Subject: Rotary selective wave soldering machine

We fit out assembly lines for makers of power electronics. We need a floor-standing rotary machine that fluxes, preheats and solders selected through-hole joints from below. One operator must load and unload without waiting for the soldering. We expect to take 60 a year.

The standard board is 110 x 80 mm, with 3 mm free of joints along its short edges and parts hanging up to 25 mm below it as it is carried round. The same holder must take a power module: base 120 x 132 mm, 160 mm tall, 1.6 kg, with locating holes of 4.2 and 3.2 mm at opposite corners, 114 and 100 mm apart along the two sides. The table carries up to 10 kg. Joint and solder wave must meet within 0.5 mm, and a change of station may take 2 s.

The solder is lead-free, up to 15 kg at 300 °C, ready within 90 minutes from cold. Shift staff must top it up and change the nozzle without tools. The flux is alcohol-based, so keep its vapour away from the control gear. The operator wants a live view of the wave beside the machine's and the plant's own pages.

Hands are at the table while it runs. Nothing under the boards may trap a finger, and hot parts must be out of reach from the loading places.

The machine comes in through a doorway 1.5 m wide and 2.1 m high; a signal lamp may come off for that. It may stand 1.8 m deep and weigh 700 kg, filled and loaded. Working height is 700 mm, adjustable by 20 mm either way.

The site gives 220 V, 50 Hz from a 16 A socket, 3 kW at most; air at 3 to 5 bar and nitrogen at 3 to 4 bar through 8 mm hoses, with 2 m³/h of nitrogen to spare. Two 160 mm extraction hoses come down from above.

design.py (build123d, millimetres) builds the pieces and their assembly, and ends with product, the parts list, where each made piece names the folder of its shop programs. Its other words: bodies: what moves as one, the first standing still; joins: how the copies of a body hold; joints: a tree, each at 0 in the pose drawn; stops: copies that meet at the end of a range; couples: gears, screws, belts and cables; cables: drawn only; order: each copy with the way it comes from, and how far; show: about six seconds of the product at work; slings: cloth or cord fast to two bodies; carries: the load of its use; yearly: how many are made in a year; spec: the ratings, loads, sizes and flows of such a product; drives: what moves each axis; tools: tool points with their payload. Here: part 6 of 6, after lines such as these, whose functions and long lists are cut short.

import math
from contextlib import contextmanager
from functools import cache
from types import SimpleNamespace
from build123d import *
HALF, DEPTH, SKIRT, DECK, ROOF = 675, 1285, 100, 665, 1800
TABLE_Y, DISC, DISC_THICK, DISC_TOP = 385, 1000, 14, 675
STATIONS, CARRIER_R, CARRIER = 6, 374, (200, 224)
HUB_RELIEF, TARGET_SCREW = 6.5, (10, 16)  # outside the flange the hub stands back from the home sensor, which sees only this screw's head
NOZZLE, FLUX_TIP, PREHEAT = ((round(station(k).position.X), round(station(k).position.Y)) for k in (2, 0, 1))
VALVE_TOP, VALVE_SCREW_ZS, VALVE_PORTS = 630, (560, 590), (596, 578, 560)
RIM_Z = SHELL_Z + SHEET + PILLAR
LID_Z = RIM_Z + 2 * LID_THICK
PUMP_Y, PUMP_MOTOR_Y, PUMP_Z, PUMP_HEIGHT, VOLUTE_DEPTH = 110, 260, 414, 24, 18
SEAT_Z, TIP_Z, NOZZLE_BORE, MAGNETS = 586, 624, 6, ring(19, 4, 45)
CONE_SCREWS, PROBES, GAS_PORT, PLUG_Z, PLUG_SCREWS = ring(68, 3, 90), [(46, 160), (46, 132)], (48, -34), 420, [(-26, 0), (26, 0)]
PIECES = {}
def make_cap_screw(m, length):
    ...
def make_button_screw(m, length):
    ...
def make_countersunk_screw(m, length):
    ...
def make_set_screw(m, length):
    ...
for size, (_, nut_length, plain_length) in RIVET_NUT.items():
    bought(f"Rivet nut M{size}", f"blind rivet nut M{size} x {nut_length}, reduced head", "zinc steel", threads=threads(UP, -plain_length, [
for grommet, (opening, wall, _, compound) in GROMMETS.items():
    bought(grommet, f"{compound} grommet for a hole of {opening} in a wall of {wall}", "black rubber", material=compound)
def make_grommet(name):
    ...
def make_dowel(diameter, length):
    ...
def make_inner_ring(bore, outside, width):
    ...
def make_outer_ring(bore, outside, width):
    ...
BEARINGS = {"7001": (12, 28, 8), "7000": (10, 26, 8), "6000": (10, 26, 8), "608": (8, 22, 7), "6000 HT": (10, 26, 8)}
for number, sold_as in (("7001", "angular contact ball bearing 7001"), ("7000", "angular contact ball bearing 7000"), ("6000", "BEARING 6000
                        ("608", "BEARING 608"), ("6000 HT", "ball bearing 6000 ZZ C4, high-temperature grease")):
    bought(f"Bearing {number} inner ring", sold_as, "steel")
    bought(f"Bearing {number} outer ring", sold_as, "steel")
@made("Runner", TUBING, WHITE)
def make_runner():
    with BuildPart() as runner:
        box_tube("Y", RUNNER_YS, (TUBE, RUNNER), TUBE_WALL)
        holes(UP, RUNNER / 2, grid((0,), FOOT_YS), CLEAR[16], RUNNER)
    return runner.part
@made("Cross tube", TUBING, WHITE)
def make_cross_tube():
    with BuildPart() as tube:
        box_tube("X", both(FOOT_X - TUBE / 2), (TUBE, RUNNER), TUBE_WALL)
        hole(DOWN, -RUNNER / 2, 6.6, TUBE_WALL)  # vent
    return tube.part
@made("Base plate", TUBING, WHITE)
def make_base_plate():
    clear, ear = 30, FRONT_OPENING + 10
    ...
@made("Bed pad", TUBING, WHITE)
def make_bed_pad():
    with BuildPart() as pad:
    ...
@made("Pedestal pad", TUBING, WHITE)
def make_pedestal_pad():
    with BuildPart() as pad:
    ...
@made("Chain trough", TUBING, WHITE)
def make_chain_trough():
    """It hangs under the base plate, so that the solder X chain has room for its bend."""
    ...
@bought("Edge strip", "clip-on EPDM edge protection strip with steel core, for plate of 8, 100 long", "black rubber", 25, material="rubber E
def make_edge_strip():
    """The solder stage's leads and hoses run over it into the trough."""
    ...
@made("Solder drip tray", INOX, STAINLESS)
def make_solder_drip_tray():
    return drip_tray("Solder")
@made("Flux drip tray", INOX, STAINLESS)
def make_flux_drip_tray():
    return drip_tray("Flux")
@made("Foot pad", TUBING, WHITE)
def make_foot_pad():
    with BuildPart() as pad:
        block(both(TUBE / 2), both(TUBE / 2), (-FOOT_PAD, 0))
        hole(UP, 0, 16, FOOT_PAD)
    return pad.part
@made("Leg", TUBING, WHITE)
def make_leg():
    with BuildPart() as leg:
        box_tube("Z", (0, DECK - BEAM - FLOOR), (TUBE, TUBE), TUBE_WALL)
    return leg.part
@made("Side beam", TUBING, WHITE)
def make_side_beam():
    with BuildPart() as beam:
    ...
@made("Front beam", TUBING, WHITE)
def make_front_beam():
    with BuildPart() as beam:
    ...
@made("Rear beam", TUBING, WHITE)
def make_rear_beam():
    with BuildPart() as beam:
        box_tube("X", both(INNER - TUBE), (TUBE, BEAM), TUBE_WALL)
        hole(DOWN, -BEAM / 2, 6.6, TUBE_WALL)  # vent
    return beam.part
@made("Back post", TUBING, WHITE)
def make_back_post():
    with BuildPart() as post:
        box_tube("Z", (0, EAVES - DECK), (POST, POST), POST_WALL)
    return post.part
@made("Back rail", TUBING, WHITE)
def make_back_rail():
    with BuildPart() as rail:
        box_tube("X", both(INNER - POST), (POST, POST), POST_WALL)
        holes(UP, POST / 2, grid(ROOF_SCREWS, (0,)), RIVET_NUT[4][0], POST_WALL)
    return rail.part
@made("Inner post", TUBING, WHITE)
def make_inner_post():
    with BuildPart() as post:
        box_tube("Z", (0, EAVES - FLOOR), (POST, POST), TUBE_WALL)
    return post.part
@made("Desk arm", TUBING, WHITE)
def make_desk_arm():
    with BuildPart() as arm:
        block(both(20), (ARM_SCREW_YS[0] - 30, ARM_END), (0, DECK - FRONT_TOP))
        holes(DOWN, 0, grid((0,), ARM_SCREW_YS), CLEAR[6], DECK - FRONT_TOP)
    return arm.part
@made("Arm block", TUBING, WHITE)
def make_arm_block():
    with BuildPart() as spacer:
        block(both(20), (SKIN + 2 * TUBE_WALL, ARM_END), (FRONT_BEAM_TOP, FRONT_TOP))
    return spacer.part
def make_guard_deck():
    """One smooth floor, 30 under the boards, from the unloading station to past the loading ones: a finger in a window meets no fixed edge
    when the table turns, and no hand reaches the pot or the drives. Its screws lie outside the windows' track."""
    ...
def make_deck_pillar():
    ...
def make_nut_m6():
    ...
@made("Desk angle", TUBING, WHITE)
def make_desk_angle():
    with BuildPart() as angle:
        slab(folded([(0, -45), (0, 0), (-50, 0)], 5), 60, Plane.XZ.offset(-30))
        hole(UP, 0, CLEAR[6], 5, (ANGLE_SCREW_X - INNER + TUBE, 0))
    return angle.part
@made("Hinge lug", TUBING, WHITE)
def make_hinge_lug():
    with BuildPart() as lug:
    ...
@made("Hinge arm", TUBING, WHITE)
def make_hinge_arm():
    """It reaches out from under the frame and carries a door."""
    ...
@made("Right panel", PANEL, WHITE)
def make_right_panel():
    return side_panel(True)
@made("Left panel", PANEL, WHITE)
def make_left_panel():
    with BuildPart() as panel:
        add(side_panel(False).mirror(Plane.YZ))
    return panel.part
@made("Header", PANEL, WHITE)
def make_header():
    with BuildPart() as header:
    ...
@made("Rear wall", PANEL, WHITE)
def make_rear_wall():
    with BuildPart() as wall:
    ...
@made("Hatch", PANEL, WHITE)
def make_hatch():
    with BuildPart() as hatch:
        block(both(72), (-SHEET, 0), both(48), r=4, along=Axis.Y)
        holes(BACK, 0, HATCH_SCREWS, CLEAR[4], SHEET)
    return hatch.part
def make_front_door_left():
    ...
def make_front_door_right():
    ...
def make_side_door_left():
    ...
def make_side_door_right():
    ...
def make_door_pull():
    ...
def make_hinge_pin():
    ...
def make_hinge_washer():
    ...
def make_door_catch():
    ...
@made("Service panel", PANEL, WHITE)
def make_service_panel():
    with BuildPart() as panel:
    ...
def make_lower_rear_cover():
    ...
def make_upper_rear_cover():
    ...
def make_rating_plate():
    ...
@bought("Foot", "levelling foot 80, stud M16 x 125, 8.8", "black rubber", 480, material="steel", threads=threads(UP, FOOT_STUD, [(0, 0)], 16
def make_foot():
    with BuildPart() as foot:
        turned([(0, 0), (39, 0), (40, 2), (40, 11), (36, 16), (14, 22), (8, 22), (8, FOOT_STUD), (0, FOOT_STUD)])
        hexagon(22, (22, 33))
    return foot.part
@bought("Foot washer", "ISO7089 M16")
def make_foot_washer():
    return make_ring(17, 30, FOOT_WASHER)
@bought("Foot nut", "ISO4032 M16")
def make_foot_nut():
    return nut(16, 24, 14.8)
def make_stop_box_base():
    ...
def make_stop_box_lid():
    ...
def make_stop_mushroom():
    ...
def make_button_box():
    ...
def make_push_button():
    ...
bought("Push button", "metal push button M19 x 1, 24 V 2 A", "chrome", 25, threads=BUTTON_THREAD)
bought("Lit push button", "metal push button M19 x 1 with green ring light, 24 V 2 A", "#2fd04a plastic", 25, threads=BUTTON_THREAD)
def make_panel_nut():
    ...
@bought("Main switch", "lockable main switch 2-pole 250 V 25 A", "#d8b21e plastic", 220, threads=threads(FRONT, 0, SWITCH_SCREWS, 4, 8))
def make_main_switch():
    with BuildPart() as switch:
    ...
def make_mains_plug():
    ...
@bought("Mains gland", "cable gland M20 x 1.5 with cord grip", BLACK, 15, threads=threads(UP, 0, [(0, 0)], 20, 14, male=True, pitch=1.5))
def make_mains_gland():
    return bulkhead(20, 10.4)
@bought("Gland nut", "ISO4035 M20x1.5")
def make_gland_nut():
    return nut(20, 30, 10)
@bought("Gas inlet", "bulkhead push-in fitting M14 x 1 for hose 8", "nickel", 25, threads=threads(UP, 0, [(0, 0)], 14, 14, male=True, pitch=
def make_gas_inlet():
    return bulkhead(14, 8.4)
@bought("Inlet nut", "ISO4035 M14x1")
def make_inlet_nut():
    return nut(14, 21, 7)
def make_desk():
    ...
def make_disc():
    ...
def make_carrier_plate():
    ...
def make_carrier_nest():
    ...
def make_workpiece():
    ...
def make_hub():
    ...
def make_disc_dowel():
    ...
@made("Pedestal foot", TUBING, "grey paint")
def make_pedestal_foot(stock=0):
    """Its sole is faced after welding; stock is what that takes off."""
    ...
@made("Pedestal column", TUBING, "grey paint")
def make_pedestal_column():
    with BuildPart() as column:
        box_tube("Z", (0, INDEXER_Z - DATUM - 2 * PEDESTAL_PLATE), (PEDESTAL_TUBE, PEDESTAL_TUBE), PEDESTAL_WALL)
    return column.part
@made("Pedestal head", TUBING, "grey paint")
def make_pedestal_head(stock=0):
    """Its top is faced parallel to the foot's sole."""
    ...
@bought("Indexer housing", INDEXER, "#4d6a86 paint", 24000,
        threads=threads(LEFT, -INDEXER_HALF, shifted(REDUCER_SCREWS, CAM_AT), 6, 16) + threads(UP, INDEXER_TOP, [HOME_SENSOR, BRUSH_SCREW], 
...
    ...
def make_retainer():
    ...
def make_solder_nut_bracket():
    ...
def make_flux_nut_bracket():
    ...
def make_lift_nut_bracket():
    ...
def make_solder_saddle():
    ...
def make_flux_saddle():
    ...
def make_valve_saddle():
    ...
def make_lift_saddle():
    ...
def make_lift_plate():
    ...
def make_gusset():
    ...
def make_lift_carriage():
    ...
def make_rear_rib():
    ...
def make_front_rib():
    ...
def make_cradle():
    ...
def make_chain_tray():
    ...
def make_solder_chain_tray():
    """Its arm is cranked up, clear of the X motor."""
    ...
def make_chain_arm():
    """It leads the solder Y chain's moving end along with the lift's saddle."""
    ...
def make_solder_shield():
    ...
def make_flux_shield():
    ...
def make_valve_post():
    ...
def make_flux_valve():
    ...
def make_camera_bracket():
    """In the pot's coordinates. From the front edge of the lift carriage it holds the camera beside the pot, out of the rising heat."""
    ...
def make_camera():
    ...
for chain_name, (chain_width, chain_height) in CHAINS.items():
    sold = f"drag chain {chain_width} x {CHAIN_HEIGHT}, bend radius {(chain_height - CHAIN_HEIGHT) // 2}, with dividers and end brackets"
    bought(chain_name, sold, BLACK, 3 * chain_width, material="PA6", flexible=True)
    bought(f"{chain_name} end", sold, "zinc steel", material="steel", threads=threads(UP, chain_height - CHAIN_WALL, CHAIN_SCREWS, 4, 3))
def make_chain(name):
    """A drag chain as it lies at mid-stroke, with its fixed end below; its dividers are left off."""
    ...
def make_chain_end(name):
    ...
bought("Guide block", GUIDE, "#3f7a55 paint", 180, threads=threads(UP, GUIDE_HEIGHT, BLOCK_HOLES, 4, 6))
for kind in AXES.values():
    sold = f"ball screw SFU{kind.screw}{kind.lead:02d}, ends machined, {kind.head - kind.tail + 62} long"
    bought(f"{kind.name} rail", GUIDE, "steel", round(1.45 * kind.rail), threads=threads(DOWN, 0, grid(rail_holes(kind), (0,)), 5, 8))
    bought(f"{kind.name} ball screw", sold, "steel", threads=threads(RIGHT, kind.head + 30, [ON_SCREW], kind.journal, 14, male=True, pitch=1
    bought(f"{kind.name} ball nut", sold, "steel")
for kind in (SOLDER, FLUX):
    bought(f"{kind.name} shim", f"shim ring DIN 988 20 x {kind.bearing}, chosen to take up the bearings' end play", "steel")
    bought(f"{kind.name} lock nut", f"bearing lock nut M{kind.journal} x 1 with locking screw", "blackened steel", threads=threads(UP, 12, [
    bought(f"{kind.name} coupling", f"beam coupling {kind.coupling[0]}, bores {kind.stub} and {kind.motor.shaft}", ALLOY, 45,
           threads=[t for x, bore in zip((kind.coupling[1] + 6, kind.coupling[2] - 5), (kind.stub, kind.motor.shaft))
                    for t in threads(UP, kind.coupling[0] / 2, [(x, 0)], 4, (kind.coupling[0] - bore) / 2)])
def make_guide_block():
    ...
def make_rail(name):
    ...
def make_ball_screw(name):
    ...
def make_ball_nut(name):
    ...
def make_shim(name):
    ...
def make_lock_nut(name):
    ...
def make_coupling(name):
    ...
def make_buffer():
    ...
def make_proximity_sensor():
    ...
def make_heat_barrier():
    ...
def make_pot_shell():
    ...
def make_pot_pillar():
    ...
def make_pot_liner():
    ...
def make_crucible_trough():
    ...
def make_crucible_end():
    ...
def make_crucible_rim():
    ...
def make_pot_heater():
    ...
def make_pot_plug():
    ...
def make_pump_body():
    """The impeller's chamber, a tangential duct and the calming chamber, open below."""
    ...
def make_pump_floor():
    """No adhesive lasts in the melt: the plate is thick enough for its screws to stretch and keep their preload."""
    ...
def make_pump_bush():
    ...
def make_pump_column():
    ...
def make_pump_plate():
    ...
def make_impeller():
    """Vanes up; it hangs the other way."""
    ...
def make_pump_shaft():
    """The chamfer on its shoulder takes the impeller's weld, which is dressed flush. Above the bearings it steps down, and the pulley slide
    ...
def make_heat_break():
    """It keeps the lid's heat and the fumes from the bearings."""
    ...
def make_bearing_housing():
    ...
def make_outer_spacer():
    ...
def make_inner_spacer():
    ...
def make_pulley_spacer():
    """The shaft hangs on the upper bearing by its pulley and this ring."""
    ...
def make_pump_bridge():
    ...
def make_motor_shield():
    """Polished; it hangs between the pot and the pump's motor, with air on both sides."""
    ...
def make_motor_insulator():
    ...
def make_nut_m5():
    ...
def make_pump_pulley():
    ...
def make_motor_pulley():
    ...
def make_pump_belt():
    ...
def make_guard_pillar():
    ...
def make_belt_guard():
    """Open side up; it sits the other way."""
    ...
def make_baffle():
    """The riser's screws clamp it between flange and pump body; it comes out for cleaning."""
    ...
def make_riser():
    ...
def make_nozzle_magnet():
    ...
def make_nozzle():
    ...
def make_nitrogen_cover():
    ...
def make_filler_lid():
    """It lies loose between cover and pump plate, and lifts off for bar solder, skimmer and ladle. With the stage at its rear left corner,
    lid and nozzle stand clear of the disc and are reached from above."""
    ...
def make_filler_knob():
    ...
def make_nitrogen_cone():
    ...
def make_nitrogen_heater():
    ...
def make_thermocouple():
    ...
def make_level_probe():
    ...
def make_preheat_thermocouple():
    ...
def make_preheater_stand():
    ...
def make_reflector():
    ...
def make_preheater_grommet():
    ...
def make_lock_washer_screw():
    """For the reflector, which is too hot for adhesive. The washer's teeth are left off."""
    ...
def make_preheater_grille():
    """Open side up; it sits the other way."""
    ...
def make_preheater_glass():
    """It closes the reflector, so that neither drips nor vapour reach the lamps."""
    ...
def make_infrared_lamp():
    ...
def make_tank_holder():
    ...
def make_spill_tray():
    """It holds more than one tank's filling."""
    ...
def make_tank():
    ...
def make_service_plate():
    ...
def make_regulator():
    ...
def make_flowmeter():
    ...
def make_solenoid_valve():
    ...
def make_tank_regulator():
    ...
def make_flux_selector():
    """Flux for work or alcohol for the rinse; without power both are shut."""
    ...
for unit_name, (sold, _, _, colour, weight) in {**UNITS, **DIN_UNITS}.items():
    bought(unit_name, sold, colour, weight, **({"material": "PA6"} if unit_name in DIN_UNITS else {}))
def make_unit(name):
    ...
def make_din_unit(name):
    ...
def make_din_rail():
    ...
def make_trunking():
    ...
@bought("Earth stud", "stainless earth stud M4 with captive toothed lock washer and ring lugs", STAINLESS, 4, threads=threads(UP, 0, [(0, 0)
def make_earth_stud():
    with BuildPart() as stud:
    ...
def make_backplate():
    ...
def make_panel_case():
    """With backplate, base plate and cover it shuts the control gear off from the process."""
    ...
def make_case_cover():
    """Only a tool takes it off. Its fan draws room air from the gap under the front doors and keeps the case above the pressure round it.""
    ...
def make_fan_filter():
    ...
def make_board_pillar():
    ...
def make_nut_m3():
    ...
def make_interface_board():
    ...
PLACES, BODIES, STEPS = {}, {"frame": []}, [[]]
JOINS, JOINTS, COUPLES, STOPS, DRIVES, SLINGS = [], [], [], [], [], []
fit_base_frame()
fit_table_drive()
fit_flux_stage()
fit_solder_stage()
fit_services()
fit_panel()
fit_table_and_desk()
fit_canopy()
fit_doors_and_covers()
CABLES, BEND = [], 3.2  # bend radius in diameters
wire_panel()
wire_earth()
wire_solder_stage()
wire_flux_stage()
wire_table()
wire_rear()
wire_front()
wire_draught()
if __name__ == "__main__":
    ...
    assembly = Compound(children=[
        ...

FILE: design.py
        PLACES["Indexer output"][0] * make_indexer_output(),  # Indexer output-1
        PLACES["Indexer camshaft"][0] * make_indexer_camshaft(),  # Indexer camshaft-1
        *[at * make_cap_screw(10, 25) for at in PLACES["Cap screw M10x25"]],  # Cap screw M10x25
        PLACES["Reducer housing"][0] * make_reducer_housing(),  # Reducer housing-1
        PLACES["Reducer output"][0] * make_reducer_output(),  # Reducer output-1
        PLACES["Reducer input"][0] * make_reducer_input(),  # Reducer input-1
        *[at * make_cap_screw(6, 20) for at in PLACES["Cap screw M6x20"]],  # Cap screw M6x20
        PLACES["Table motor stator"][0] * make_stator("Table motor"),  # Table motor stator-1
        PLACES["Table motor rotor"][0] * make_rotor("Table motor"),  # Table motor rotor-1
        *[at * make_proximity_sensor() for at in PLACES["Proximity sensor"]],  # Proximity sensor
        PLACES["Earthing brush"][0] * make_earthing_brush(),  # Earthing brush-1
        *[at * make_cap_screw(3, 10) for at in PLACES["Cap screw M3x10"]],  # Cap screw M3x10
        *[at * make_flux_bed() for at in PLACES["Flux bed"]],  # Flux bed
        *[at * make_dowel(4, 16) for at in PLACES["Dowel 4x16"]],  # Dowel 4x16
        *[at * make_rail("Flux") for at in PLACES["Flux rail"]],  # Flux rail
        *[at * make_guide_block() for at in PLACES["Guide block"]],  # Guide block
        *[at * make_cap_screw(5, 40) for at in PLACES["Cap screw M5x40"]],  # Cap screw M5x40
        *[at * make_cap_screw(6, 16) for at in PLACES["Cap screw M6x16"]],  # Cap screw M6x16
        *[at * make_buffer() for at in PLACES["Buffer"]],  # Buffer
        *[at * make_ball_screw("Flux") for at in PLACES["Flux ball screw"]],  # Flux ball screw
        *[at * make_ball_nut("Flux") for at in PLACES["Flux ball nut"]],  # Flux ball nut
        *[at * make_flux_nut_bracket() for at in PLACES["Flux nut bracket"]],  # Flux nut bracket
        *[at * make_cap_screw(4, 20) for at in PLACES["Cap screw M4x20"]],  # Cap screw M4x20
        *[at * make_retainer() for at in PLACES["Retainer"]],  # Retainer
        *[at * make_inner_ring(*BEARINGS["7000"]) for at in PLACES["Bearing 7000 inner ring"]],  # Bearing 7000 inner ring
        *[at * make_outer_ring(*BEARINGS["7000"]) for at in PLACES["Bearing 7000 outer ring"]],  # Bearing 7000 outer ring
        *[at * make_shim("Flux") for at in PLACES["Flux shim"]],  # Flux shim
        *[at * make_stepper_block() for at in PLACES["Stepper block"]],  # Stepper block
        *[at * make_lock_nut("Flux") for at in PLACES["Flux lock nut"]],  # Flux lock nut
        *[at * make_coupling("Flux") for at in PLACES["Flux coupling"]],  # Flux coupling
        *[at * make_stator("Flux motor") for at in PLACES["Flux motor stator"]],  # Flux motor stator
        *[at * make_rotor("Flux motor") for at in PLACES["Flux motor rotor"]],  # Flux motor rotor
        *[at * make_cap_screw(4, 14) for at in PLACES["Cap screw M4x14"]],  # Cap screw M4x14
        *[at * make_set_screw(4, 8) for at in PLACES["Set screw M4x8"]],  # Set screw M4x8
        *[at * make_inner_ring(*BEARINGS["608"]) for at in PLACES["Bearing 608 inner ring"]],  # Bearing 608 inner ring
        *[at * make_outer_ring(*BEARINGS["608"]) for at in PLACES["Bearing 608 outer ring"]],  # Bearing 608 outer ring
        *[at * make_flux_tail_block() for at in PLACES["Flux tail block"]],  # Flux tail block
        *[at * make_cap_screw(5, 20) for at in PLACES["Cap screw M5x20"]],  # Cap screw M5x20
        *[at * make_cap_screw(5, 50) for at in PLACES["Cap screw M5x50"]],  # Cap screw M5x50
        *[at * make_coupling_guard() for at in PLACES["Coupling guard"]],  # Coupling guard
        *[at * make_button_screw(3, 6) for at in PLACES["Button screw M3x6"]],  # Button screw M3x6
        *[at * make_button_screw(3, 6) for at in PLACES["Button screw M3x6, thread lock"]],  # Button screw M3x6, thread lock
        PLACES["Flux saddle"][0] * make_flux_saddle(),  # Flux saddle-1
        *[at * make_cap_screw(4, 12) for at in PLACES["Cap screw M4x12"]],  # Cap screw M4x12
        *[at * make_cap_screw(5, 16) for at in PLACES["Cap screw M5x16"]],  # Cap screw M5x16
        PLACES["Flux X chain"][0] * make_chain("Flux X chain"),  # Flux X chain-1
        PLACES["Flux X chain end"][0] * make_chain_end("Flux X chain"),  # Flux X chain end-1
        *[at * make_button_screw(4, 10) for at in PLACES["Button screw M4x10"]],  # Button screw M4x10
        *[at * make_button_screw(4, 10) for at in PLACES["Button screw M4x10, thread lock"]],  # Button screw M4x10, thread lock
        PLACES["Chain tray"][0] * make_chain_tray(),  # Chain tray-1
        PLACES["Flux chain"][0] * make_chain("Flux chain"),  # Flux chain-1
        PLACES["Flux chain end"][0] * make_chain_end("Flux chain"),  # Flux chain end-1
        PLACES["Valve saddle"][0] * make_valve_saddle(),  # Valve saddle-1
        PLACES["Flux shield"][0] * make_flux_shield(),  # Flux shield-1
        *[at * make_button_screw(4, 6) for at in PLACES["Button screw M4x6, thread lock"]],  # Button screw M4x6, thread lock
        PLACES["Valve post"][0] * make_valve_post(),  # Valve post-1
        *[at * make_cap_screw(4, 16) for at in PLACES["Cap screw M4x16"]],  # Cap screw M4x16
        PLACES["Flux valve"][0] * make_flux_valve(),  # Flux valve-1
        *[at * make_solder_bed() for at in PLACES["Solder bed"]],  # Solder bed
        *[at * make_rail("Solder") for at in PLACES["Solder rail"]],  # Solder rail
        *[at * make_ball_screw("Solder") for at in PLACES["Solder ball screw"]],  # Solder ball screw
        *[at * make_ball_nut("Solder") for at in PLACES["Solder ball nut"]],  # Solder ball nut
        *[at * make_solder_nut_bracket() for at in PLACES["Solder nut bracket"]],  # Solder nut bracket

        *[at * make_inner_ring(*BEARINGS["7001"]) for at in PLACES["Bearing 7001 inner ring"]],  # Bearing 7001 inner ring
        *[at * make_outer_ring(*BEARINGS["7001"]) for at in PLACES["Bearing 7001 outer ring"]],  # Bearing 7001 outer ring
        *[at * make_shim("Solder") for at in PLACES["Solder shim"]],  # Solder shim
        *[at * make_servo_block() for at in PLACES["Servo block"]],  # Servo block
        *[at * make_lock_nut("Solder") for at in PLACES["Solder lock nut"]],  # Solder lock nut
        *[at * make_coupling("Solder") for at in PLACES["Solder coupling"]],  # Solder coupling
        *[at * make_stator("Solder motor") for at in PLACES["Solder motor stator"]],  # Solder motor stator
        *[at * make_rotor("Solder motor") for at in PLACES["Solder motor rotor"]],  # Solder motor rotor
        *[at * make_inner_ring(*BEARINGS["6000"]) for at in PLACES["Bearing 6000 inner ring"]],  # Bearing 6000 inner ring
        *[at * make_outer_ring(*BEARINGS["6000"]) for at in PLACES["Bearing 6000 outer ring"]],  # Bearing 6000 outer ring
        *[at * make_solder_tail_block() for at in PLACES["Solder tail block"]],  # Solder tail block
        PLACES["Solder saddle"][0] * make_solder_saddle(),  # Solder saddle-1
        PLACES["Solder X chain"][0] * make_chain("Solder X chain"),  # Solder X chain-1
        PLACES["Solder X chain end"][0] * make_chain_end("Solder X chain"),  # Solder X chain end-1
        PLACES["Solder chain tray"][0] * make_solder_chain_tray(),  # Solder chain tray-1
        PLACES["Solder Y chain"][0] * make_chain("Solder Y chain"),  # Solder Y chain-1
        PLACES["Solder Y chain end"][0] * make_chain_end("Solder Y chain"),  # Solder Y chain end-1
        PLACES["Lift saddle"][0] * make_lift_saddle(),  # Lift saddle-1
        PLACES["Solder shield"][0] * make_solder_shield(),  # Solder shield-1
        PLACES["Chain arm"][0] * make_chain_arm(),  # Chain arm-1
        PLACES["Lift plate"][0] * make_lift_plate(),  # Lift plate-1
        *[at * make_rail("Lift") for at in PLACES["Lift rail"]],  # Lift rail
        PLACES["Lift ball screw"][0] * make_ball_screw("Lift"),  # Lift ball screw-1
        PLACES["Lift ball nut"][0] * make_ball_nut("Lift"),  # Lift ball nut-1
        PLACES["Lift nut bracket"][0] * make_lift_nut_bracket(),  # Lift nut bracket-1
        PLACES["Lift motor stator"][0] * make_stator("Lift motor"),  # Lift motor stator-1
        PLACES["Lift motor rotor"][0] * make_rotor("Lift motor"),  # Lift motor rotor-1
        PLACES["Lift carriage"][0] * make_lift_carriage(),  # Lift carriage-1
        PLACES["Rear rib"][0] * make_rear_rib(),  # Rear rib-1
        *[at * make_countersunk_screw(5, 20) for at in PLACES["Countersunk screw M5x20"]],  # Countersunk screw M5x20
        PLACES["Front rib"][0] * make_front_rib(),  # Front rib-1
        PLACES["Cradle"][0] * make_cradle(),  # Cradle-1
        *[at * make_gusset() for at in PLACES["Gusset"]],  # Gusset
        PLACES["Heat barrier"][0] * make_heat_barrier(),  # Heat barrier-1
        PLACES["Pot shell"][0] * make_pot_shell(),  # Pot shell-1
        *[at * make_pot_pillar() for at in PLACES["Pot pillar"]],  # Pot pillar
        PLACES["Pot liner"][0] * make_pot_liner(),  # Pot liner-1
        PLACES["Pot plug"][0] * make_pot_plug(),  # Pot plug-1
        PLACES["Crucible trough"][0] * make_crucible_trough(),  # Crucible trough-1
        *[at * make_crucible_end() for at in PLACES["Crucible end"]],  # Crucible end
        PLACES["Crucible rim"][0] * make_crucible_rim(),  # Crucible rim-1
        *[at * make_pot_heater() for at in PLACES["Pot heater"]],  # Pot heater
        *[at * make_cap_screw(6, 140) for at in PLACES["Titanium cap screw M6x140"]],  # Titanium cap screw M6x140
        *[at * make_countersunk_screw(5, 12) for at in PLACES["Stainless countersunk screw M5x12"]],  # Stainless countersunk screw M5x12
        PLACES["Pump body"][0] * make_pump_body(),  # Pump body-1
        PLACES["Baffle"][0] * make_baffle(),  # Baffle-1
        PLACES["Pump column"][0] * make_pump_column(),  # Pump column-1
        PLACES["Pump plate"][0] * make_pump_plate(),  # Pump plate-1
        PLACES["Pump bush"][0] * make_pump_bush(),  # Pump bush-1
        PLACES["Pump shaft"][0] * make_pump_shaft(),  # Pump shaft-1
        PLACES["Impeller"][0] * make_impeller(),  # Impeller-1
        PLACES["Pump floor"][0] * make_pump_floor(),  # Pump floor-1
        *[at * make_button_screw(4, 10) for at in PLACES["Titanium button screw M4x10"]],  # Titanium button screw M4x10
        PLACES["Heat break"][0] * make_heat_break(),  # Heat break-1
        PLACES["Bearing housing"][0] * make_bearing_housing(),  # Bearing housing-1
        *[at * make_inner_ring(*BEARINGS["6000 HT"]) for at in PLACES["Bearing 6000 HT inner ring"]],  # Bearing 6000 HT inner ring
        *[at * make_outer_ring(*BEARINGS["6000 HT"]) for at in PLACES["Bearing 6000 HT outer ring"]],  # Bearing 6000 HT outer ring
        PLACES["Inner spacer"][0] * make_inner_spacer(),  # Inner spacer-1
        PLACES["Outer spacer"][0] * make_outer_spacer(),  # Outer spacer-1
        PLACES["Pump bridge"][0] * make_pump_bridge(),  # Pump bridge-1
        *[at * make_cap_screw(4, 50) for at in PLACES["Stainless cap screw M4x50"]],  # Stainless cap screw M4x50
        PLACES["Motor shield"][0] * make_motor_shield(),  # Motor shield-1
        PLACES["Motor insulator"][0] * make_motor_insulator(),  # Motor insulator-1
        PLACES["Pump motor stator"][0] * make_stator("Pump motor"),  # Pump motor stator-1
        PLACES["Pump motor rotor"][0] * make_rotor("Pump motor"),  # Pump motor rotor-1
        *[at * make_cap_screw(5, 25) for at in PLACES["Cap screw M5x25"]],  # Cap screw M5x25
        *[at * make_nut_m5() for at in PLACES["Nut M5"]],  # Nut M5
        PLACES["Pulley spacer"][0] * make_pulley_spacer(),  # Pulley spacer-1
        PLACES["Pump pulley"][0] * make_pump_pulley(),  # Pump pulley-1
        PLACES["Motor pulley"][0] * make_motor_pulley(),  # Motor pulley-1
        PLACES["Set screw M4x6"][0] * make_set_screw(4, 6),  # Set screw M4x6-1
        PLACES["Set screw M4x5"][0] * make_set_screw(4, 5),  # Set screw M4x5-1
        PLACES["Pump belt"][0] * make_pump_belt(),  # Pump belt-1
        *[at * make_guard_pillar() for at in PLACES["Guard pillar"]],  # Guard pillar
        PLACES["Belt guard"][0] * make_belt_guard(),  # Belt guard-1
        PLACES["Riser"][0] * make_riser(),  # Riser-1
        *[at * make_cap_screw(4, 12) for at in PLACES["Titanium cap screw M4x12"]],  # Titanium cap screw M4x12
        *[at * make_nozzle_magnet() for at in PLACES["Nozzle magnet"]],  # Nozzle magnet
        PLACES["Nitrogen cover"][0] * make_nitrogen_cover(),  # Nitrogen cover-1
        *[at * make_cap_screw(4, 8) for at in PLACES["Stainless cap screw M4x8"]],  # Stainless cap screw M4x8
        PLACES["Nozzle"][0] * make_nozzle(),  # Nozzle-1
        PLACES["Nitrogen cone"][0] * make_nitrogen_cone(),  # Nitrogen cone-1
        PLACES["Nitrogen heater"][0] * make_nitrogen_heater(),  # Nitrogen heater-1
        PLACES["Filler lid"][0] * make_filler_lid(),  # Filler lid-1
        PLACES["Filler knob"][0] * make_filler_knob(),  # Filler knob-1
        PLACES["Thermocouple"][0] * make_thermocouple(),  # Thermocouple-1
        PLACES["Level probe"][0] * make_level_probe(),  # Level probe-1
        PLACES["Camera bracket"][0] * make_camera_bracket(),  # Camera bracket-1
        PLACES["Camera"][0] * make_camera(),  # Camera-1
        PLACES["Preheater stand"][0] * make_preheater_stand(),  # Preheater stand-1
        *[at * make_cap_screw(6, 12) for at in PLACES["Cap screw M6x12"]],  # Cap screw M6x12
        PLACES["Reflector"][0] * make_reflector(),  # Reflector-1
        PLACES["Preheater grommet"][0] * make_preheater_grommet(),  # Preheater grommet-1
        *[at * make_infrared_lamp() for at in PLACES["Infrared lamp"]],  # Infrared lamp
        *[at * make_lock_washer_screw() for at in PLACES["Lock washer screw M5x8"]],  # Lock washer screw M5x8
        PLACES["Preheat thermocouple"][0] * make_preheat_thermocouple(),  # Preheat thermocouple-1
        PLACES["Preheater glass"][0] * make_preheater_glass(),  # Preheater glass-1
        PLACES["Preheater grille"][0] * make_preheater_grille(),  # Preheater grille-1
        PLACES["Spill tray"][0] * make_spill_tray(),  # Spill tray-1
        PLACES["Tank holder"][0] * make_tank_holder(),  # Tank holder-1
        *[at * make_button_screw(6, 8) for at in PLACES["Button screw M6x8, thread lock"]],  # Button screw M6x8, thread lock
        *[at * make_tank() for at in PLACES["Tank"]],  # Tank
        PLACES["Service plate"][0] * make_service_plate(),  # Service plate-1
        *[at * make_regulator() for at in PLACES["Regulator"]],  # Regulator
        PLACES["Flowmeter"][0] * make_flowmeter(),  # Flowmeter-1
        *[at * make_solenoid_valve() for at in PLACES["Solenoid valve"]],  # Solenoid valve
        PLACES["Tank regulator"][0] * make_tank_regulator(),  # Tank regulator-1
        PLACES["Flux selector"][0] * make_flux_selector(),  # Flux selector-1
        *[at * make_button_screw(6, 10) for at in PLACES["Button screw M6x10, thread lock"]],  # Button screw M6x10, thread lock
        PLACES["Backplate"][0] * make_backplate(),  # Backplate-1
        *[at * make_unit("Servo drive") for at in PLACES["Servo drive"]],  # Servo drive
        *[at * make_unit("Stepper drive") for at in PLACES["Stepper drive"]],  # Stepper drive
        PLACES["Stepper supply"][0] * make_unit("Stepper supply"),  # Stepper supply-1
        PLACES["Mains filter"][0] * make_unit("Mains filter"),  # Mains filter-1
        PLACES["DIN rail"][0] * make_din_rail(),  # DIN rail-1
        PLACES["Terminal strip"][0] * make_din_unit("Terminal strip"),  # Terminal strip-1
        *[at * make_din_unit("Breaker") for at in PLACES["Breaker"]],  # Breaker
        *[at * make_din_unit("Contactor") for at in PLACES["Contactor"]],  # Contactor
        PLACES["Safety relay"][0] * make_din_unit("Safety relay"),  # Safety relay-1
        *[at * make_din_unit("Solid state relay") for at in PLACES["Solid state relay"]],  # Solid state relay
        PLACES["Control supply"][0] * make_din_unit("Control supply"),  # Control supply-1
        PLACES["PLC"][0] * make_din_unit("PLC"),  # PLC-1
        *[at * make_trunking() for at in PLACES["Trunking"]],  # Trunking
        *[at * make_nut_m4() for at in PLACES["Nut M4"]],  # Nut M4
        *[at * make_board_pillar() for at in PLACES["Board pillar"]],  # Board pillar
        *[at * make_nut_m3() for at in PLACES["Nut M3"]],  # Nut M3
        PLACES["Interface board"][0] * make_interface_board(),  # Interface board-1
        PLACES["Panel case"][0] * make_panel_case(),  # Panel case-1
        *[at * make_grommet("Case grommet") for at in PLACES["Case grommet"]],  # Case grommet
        PLACES["Case cover"][0] * make_case_cover(),  # Case cover-1
        *[at * make_fan() for at in PLACES["Fan"]],  # Fan
        PLACES["Fan filter"][0] * make_fan_filter(),  # Fan filter-1
        *[at * make_button_screw(4, 20) for at in PLACES["Button screw M4x20"]],  # Button screw M4x20
        *[at * make_deck_pillar() for at in PLACES["Deck pillar"]],  # Deck pillar
        PLACES["Guard deck"][0] * make_guard_deck(),  # Guard deck-1
        PLACES["Button screw M6x16, thread lock"][0] * make_button_screw(6, 16),  # Button screw M6x16, thread lock-1
        PLACES["Nut M6"][0] * make_nut_m6(),  # Nut M6-1
        PLACES["Hub"][0] * make_hub(),  # Hub-1
        PLACES["Cap screw M10x16, thread lock"][0] * make_cap_screw(*TARGET_SCREW),  # Cap screw M10x16, thread lock-1
        PLACES["Disc dowel"][0] * make_disc_dowel(),  # Disc dowel-1
        *[at * make_cap_screw(8, 40) for at in PLACES["Cap screw M8x40"]],  # Cap screw M8x40
        PLACES["Disc"][0] * make_disc(),  # Disc-1
        *[at * make_carrier_nest() for at in PLACES["Carrier nest"]],  # Carrier nest
        *[at * make_dowel(4, 12) for at in PLACES["Dowel 4x12"]],  # Dowel 4x12
        *[at * make_dowel(3, 12) for at in PLACES["Dowel 3x12"]],  # Dowel 3x12
        *[at * make_carrier_plate() for at in PLACES["Carrier plate"]],  # Carrier plate
        *[at * make_countersunk_screw(4, 12) for at in PLACES["Countersunk screw M4x12"]],  # Countersunk screw M4x12
        PLACES["Workpiece"][0] * make_workpiece(),  # Workpiece-1
        PLACES["Desk"][0] * make_desk(),  # Desk-1
        *[at * make_cap_screw(6, 10) for at in PLACES["Cap screw M6x10"]],  # Cap screw M6x10
        *[at * make_ceiling_joist() for at in PLACES["Ceiling joist"]],  # Ceiling joist
        *[at * make_side_rail() for at in PLACES["Side rail"]],  # Side rail
        *[at * make_post() for at in PLACES["Post"]],  # Post
        *[at * make_top_rail() for at in PLACES["Top rail"]],  # Top rail
        PLACES["Right sill rail"][0] * make_right_sill_rail(),  # Right sill rail-1
        *[at * make_sill_cap() for at in PLACES["Sill cap"]],  # Sill cap
        *[at * make_jamb() for at in PLACES["Jamb"]],  # Jamb
        PLACES["Right cheek"][0] * make_right_cheek(),  # Right cheek-1
        PLACES["Left sill rail"][0] * make_left_sill_rail(),  # Left sill rail-1
        PLACES["Left cheek"][0] * make_left_cheek(),  # Left cheek-1
        *[at * make_roof_joist() for at in PLACES["Roof joist"]],  # Roof joist
        PLACES["Fan plate"][0] * make_fan_plate(),  # Fan plate-1
        PLACES["Pole plate"][0] * make_pole_plate(),  # Pole plate-1
        PLACES["Ceiling"][0] * make_ceiling(),  # Ceiling-1
        *[at * make_grommet("Ceiling grommet") for at in PLACES["Ceiling grommet"]],  # Ceiling grommet
        PLACES["Industrial PC"][0] * make_industrial_pc(),  # Industrial PC-1
        *[at * make_fan_guard() for at in PLACES["Fan guard"]],  # Fan guard
        PLACES["Fascia"][0] * make_fascia(),  # Fascia-1
        *[at * make_monitor() for at in PLACES["Monitor"]],  # Monitor
        *[at * make_monitor_screen() for at in PLACES["Monitor screen"]],  # Monitor screen
        *[at * make_cap_screw(4, 10) for at in PLACES["Cap screw M4x10"]],  # Cap screw M4x10
        *[at * make_button_screw(4, 12) for at in PLACES["Stainless button screw M4x12"]],  # Stainless button screw M4x12
        *[at * make_duct_tray() for at in PLACES["Duct tray"]],  # Duct tray
        *[at * make_duct_lid() for at in PLACES["Duct lid"]],  # Duct lid
        *[at * make_duct_collar() for at in PLACES["Duct collar"]],  # Duct collar
        *[at * make_port_knob() for at in PLACES["Port knob"]],  # Port knob
        *[at * make_flow_switch() for at in PLACES["Flow switch"]],  # Flow switch
        *[at * make_hood_tube() for at in PLACES["Hood tube"]],  # Hood tube
        *[at * make_hood_flange() for at in PLACES["Hood flange"]],  # Hood flange
        *[at * make_hood_neck() for at in PLACES["Hood neck"]],  # Hood neck
        *[at * make_hood_bell() for at in PLACES["Hood bell"]],  # Hood bell
        PLACES["Work light"][0] * make_work_light(),  # Work light-1
        PLACES["Monitor pole"][0] * make_monitor_pole(),  # Monitor pole-1
        PLACES["Pole flange"][0] * make_pole_flange(),  # Pole flange-1
        PLACES["Monitor arm"][0] * make_monitor_arm(),  # Monitor arm-1
        PLACES["Roof"][0] * make_roof(),  # Roof-1
        PLACES["Tower base"][0] * make_tower_base(),  # Tower base-1
        PLACES["Tower green lamp"][0] * make_tower_tier(1),  # Tower green lamp-1
        PLACES["Tower amber lamp"][0] * make_tower_tier(2),  # Tower amber lamp-1
        PLACES["Tower red lamp"][0] * make_tower_tier(3),  # Tower red lamp-1
        PLACES["Tower cap"][0] * make_tower_tier(4),  # Tower cap-1
        PLACES["Exhaust pipe"][0] * make_exhaust_pipe(),  # Exhaust pipe-1
        *[at * make_window_frame() for at in PLACES["Window frame"]],  # Window frame
        *[at * make_window() for at in PLACES["Window"]],  # Window
        *[at * make_window_sleeve() for at in PLACES["Window sleeve"]],  # Window sleeve
        *[at * make_button_screw(4, 20) for at in PLACES["Stainless button screw M4x20"]],  # Stainless button screw M4x20
        *[at * make_door_catch() for at in PLACES["Door catch"]],  # Door catch
        *[at * make_hinge_washer() for at in PLACES["Hinge washer"]],  # Hinge washer
        PLACES["Front door left"][0] * make_front_door_left(),  # Front door left-1
        *[at * make_door_pull() for at in PLACES["Door pull"]],  # Door pull
        *[at * make_button_screw(3, 5) for at in PLACES["Button screw M3x5, thread lock"]],  # Button screw M3x5, thread lock
        *[at * make_hinge_pin() for at in PLACES["Hinge pin"]],  # Hinge pin
        PLACES["Front door right"][0] * make_front_door_right(),  # Front door right-1
        *[at * make_side_door_left() for at in PLACES["Side door left"]],  # Side door left
        *[at * make_side_door_right() for at in PLACES["Side door right"]],  # Side door right
        PLACES["Button box"][0] * make_button_box(),  # Button box-1
        *[at * make_push_button() for at in PLACES["Push button"]],  # Push button
        PLACES["Lit push button"][0] * make_push_button(),  # Lit push button-1
        *[at * make_panel_nut() for at in PLACES["Panel nut"]],  # Panel nut
        PLACES["Stop box base"][0] * make_stop_box_base(),  # Stop box base-1
        PLACES["Stop box lid"][0] * make_stop_box_lid(),  # Stop box lid-1
        PLACES["Stop mushroom"][0] * make_stop_mushroom(),  # Stop mushroom-1
        *[at * make_cap_screw(4, 50) for at in PLACES["Cap screw M4x50"]],  # Cap screw M4x50
        PLACES["Rating plate"][0] * make_rating_plate(),  # Rating plate-1
        PLACES["Lower rear cover"][0] * make_lower_rear_cover(),  # Lower rear cover-1
        PLACES["Mains plug"][0] * make_mains_plug(),  # Mains plug-1
        PLACES["Upper rear cover"][0] * make_upper_rear_cover(),  # Upper rear cover-1
    ])

product = {
    "name": "Rotary selective wave soldering machine",
    "yearly": 60,
    "pieces": PIECES,
    "bodies": BODIES,
    "joins": JOINS,
    "joints": JOINTS,
    "stops": STOPS,
    "couples": COUPLES,
    "drives": DRIVES,
    "slings": SLINGS,
    # Supply: 220 V 16 A by plug, main switch and filter to two C16 breakers; the earth core goes to the stud on the backplate.
    # Earth leads go on to the base plate, desk, canopy, doors, preheater and the table's brush; the pot's comes by its plug.
    # Breaker 1, through contactor 1: four servo drives (2.8 A, 8.4 A peak) and the 48 V 7.3 A supply of the three stepper drives (5.6 A peak).
    # Breaker 2, through contactor 2: solid state relays for pot (1.2 kW), preheater (0.8 kW) and nitrogen (250 W). Unswitched: PC, monitors, the 24 V 5 A supply.
    # 24 V: PLC, safety relay, contactor coils, interface board, fans, work light, tower; through contactor 1 the table's brake; through contactor 2 the valves.
    # Contactor 2's coil returns to the 24 V supply by the flow switches of both ducts, in series: without draught, heaters and valves go dead.
    # Servo drives 1 to 4: solder X, Y, Z and pump, one hybrid chain cable each for power and encoder; the Z cable also carries the brake, from the board's J3.
    # Stepper drives 1 to 3: table, flux X and flux Y. The PLC gives every drive its pulses and every relay its input.
    # Limit, home and cam sensors: leads to the board's J4 to J9, a plug for each axis, and on to the PLC. Level, pressure switches, buttons: PLC.
    # Thermocouples of pot, preheater and nitrogen heater: a lead each to the PLC, which works that heater's solid state relay.
    # Camera: Ethernet to the PC, which feeds it and shows its view on the top monitor; its jacket takes air ahead of the solenoid valve.
    # Stop button and the six door switches: safety relay, which drops both contactors. Drives and heaters go dead, both brakes close, the liquids
    # are shut off and the tanks vent. The Z brake opens only while the relay's contact and the lift drive's contact, in series on J2, are both closed.
    "cables": CABLES,
    "order": STEPS[0],
    "tools": [{"on": "Nozzle-1", "at": [*NOZZLE, TIP_Z], "payload_kg": 15},
              {"on": "Flux valve-1", "at": [*FLUX_TIP, VALVE_TOP], "payload_kg": 0.2},
              {"on": "Carrier nest-3", "at": [*NOZZLE, DISC_TOP], "payload_kg": 10}],
    "carries": [{"on": [f"Carrier nest-{k + 1}" for k in range(STATIONS)], "newtons": 100}],
    "show": [{"move": {"table": 60}, "seconds": 1.3},
             {"move": {"solder x": -30, "solder y": 20, "flux x": 40, "flux y": -40, "pump": 720}, "seconds": 0.6},
             {"move": {"solder z": 41, "flux x": -40, "pump": 1440}, "seconds": 0.6},
             {"move": {"solder x": 30, "solder y": -20, "flux y": 40, "pump": 2520}, "seconds": 1},
             {"move": {"solder z": 0, "flux x": 40, "pump": 3240}, "seconds": 0.6},
             {"move": {"solder x": 0, "solder y": 0, "flux x": 0, "flux y": 0, "pump": 3600}, "seconds": 0.5},
             {"move": {"table": 120}, "seconds": 1.3}],
    "spec": {"grams": 500000, "volts": 220, "watts": 3000, "size": [2 * HALF, None, None],
             "hot": {"Pot heater-1": 350, "Pot heater-2": 350, "Nitrogen heater-1": 250, "Infrared lamp-1": 800, "Infrared lamp-2": 800},
             "flows": [{"of": "molten solder", "bar": 0.2, "in": [NOZZLE[0], NOZZLE[1] + PUMP_Y, PUMP_Z + 5], "out": [*NOZZLE, SEAT_Z - 15], "bore": 3},
                       {"of": "nitrogen", "bar": 0.1, "in": [NOZZLE[0] + GAS_PORT[0], NOZZLE[1] + GAS_PORT[1], RIM_Z - 8], "out": [NOZZLE[0] + 18, NOZZLE[1], LID_Z + 30], "bore": 3}]},
}
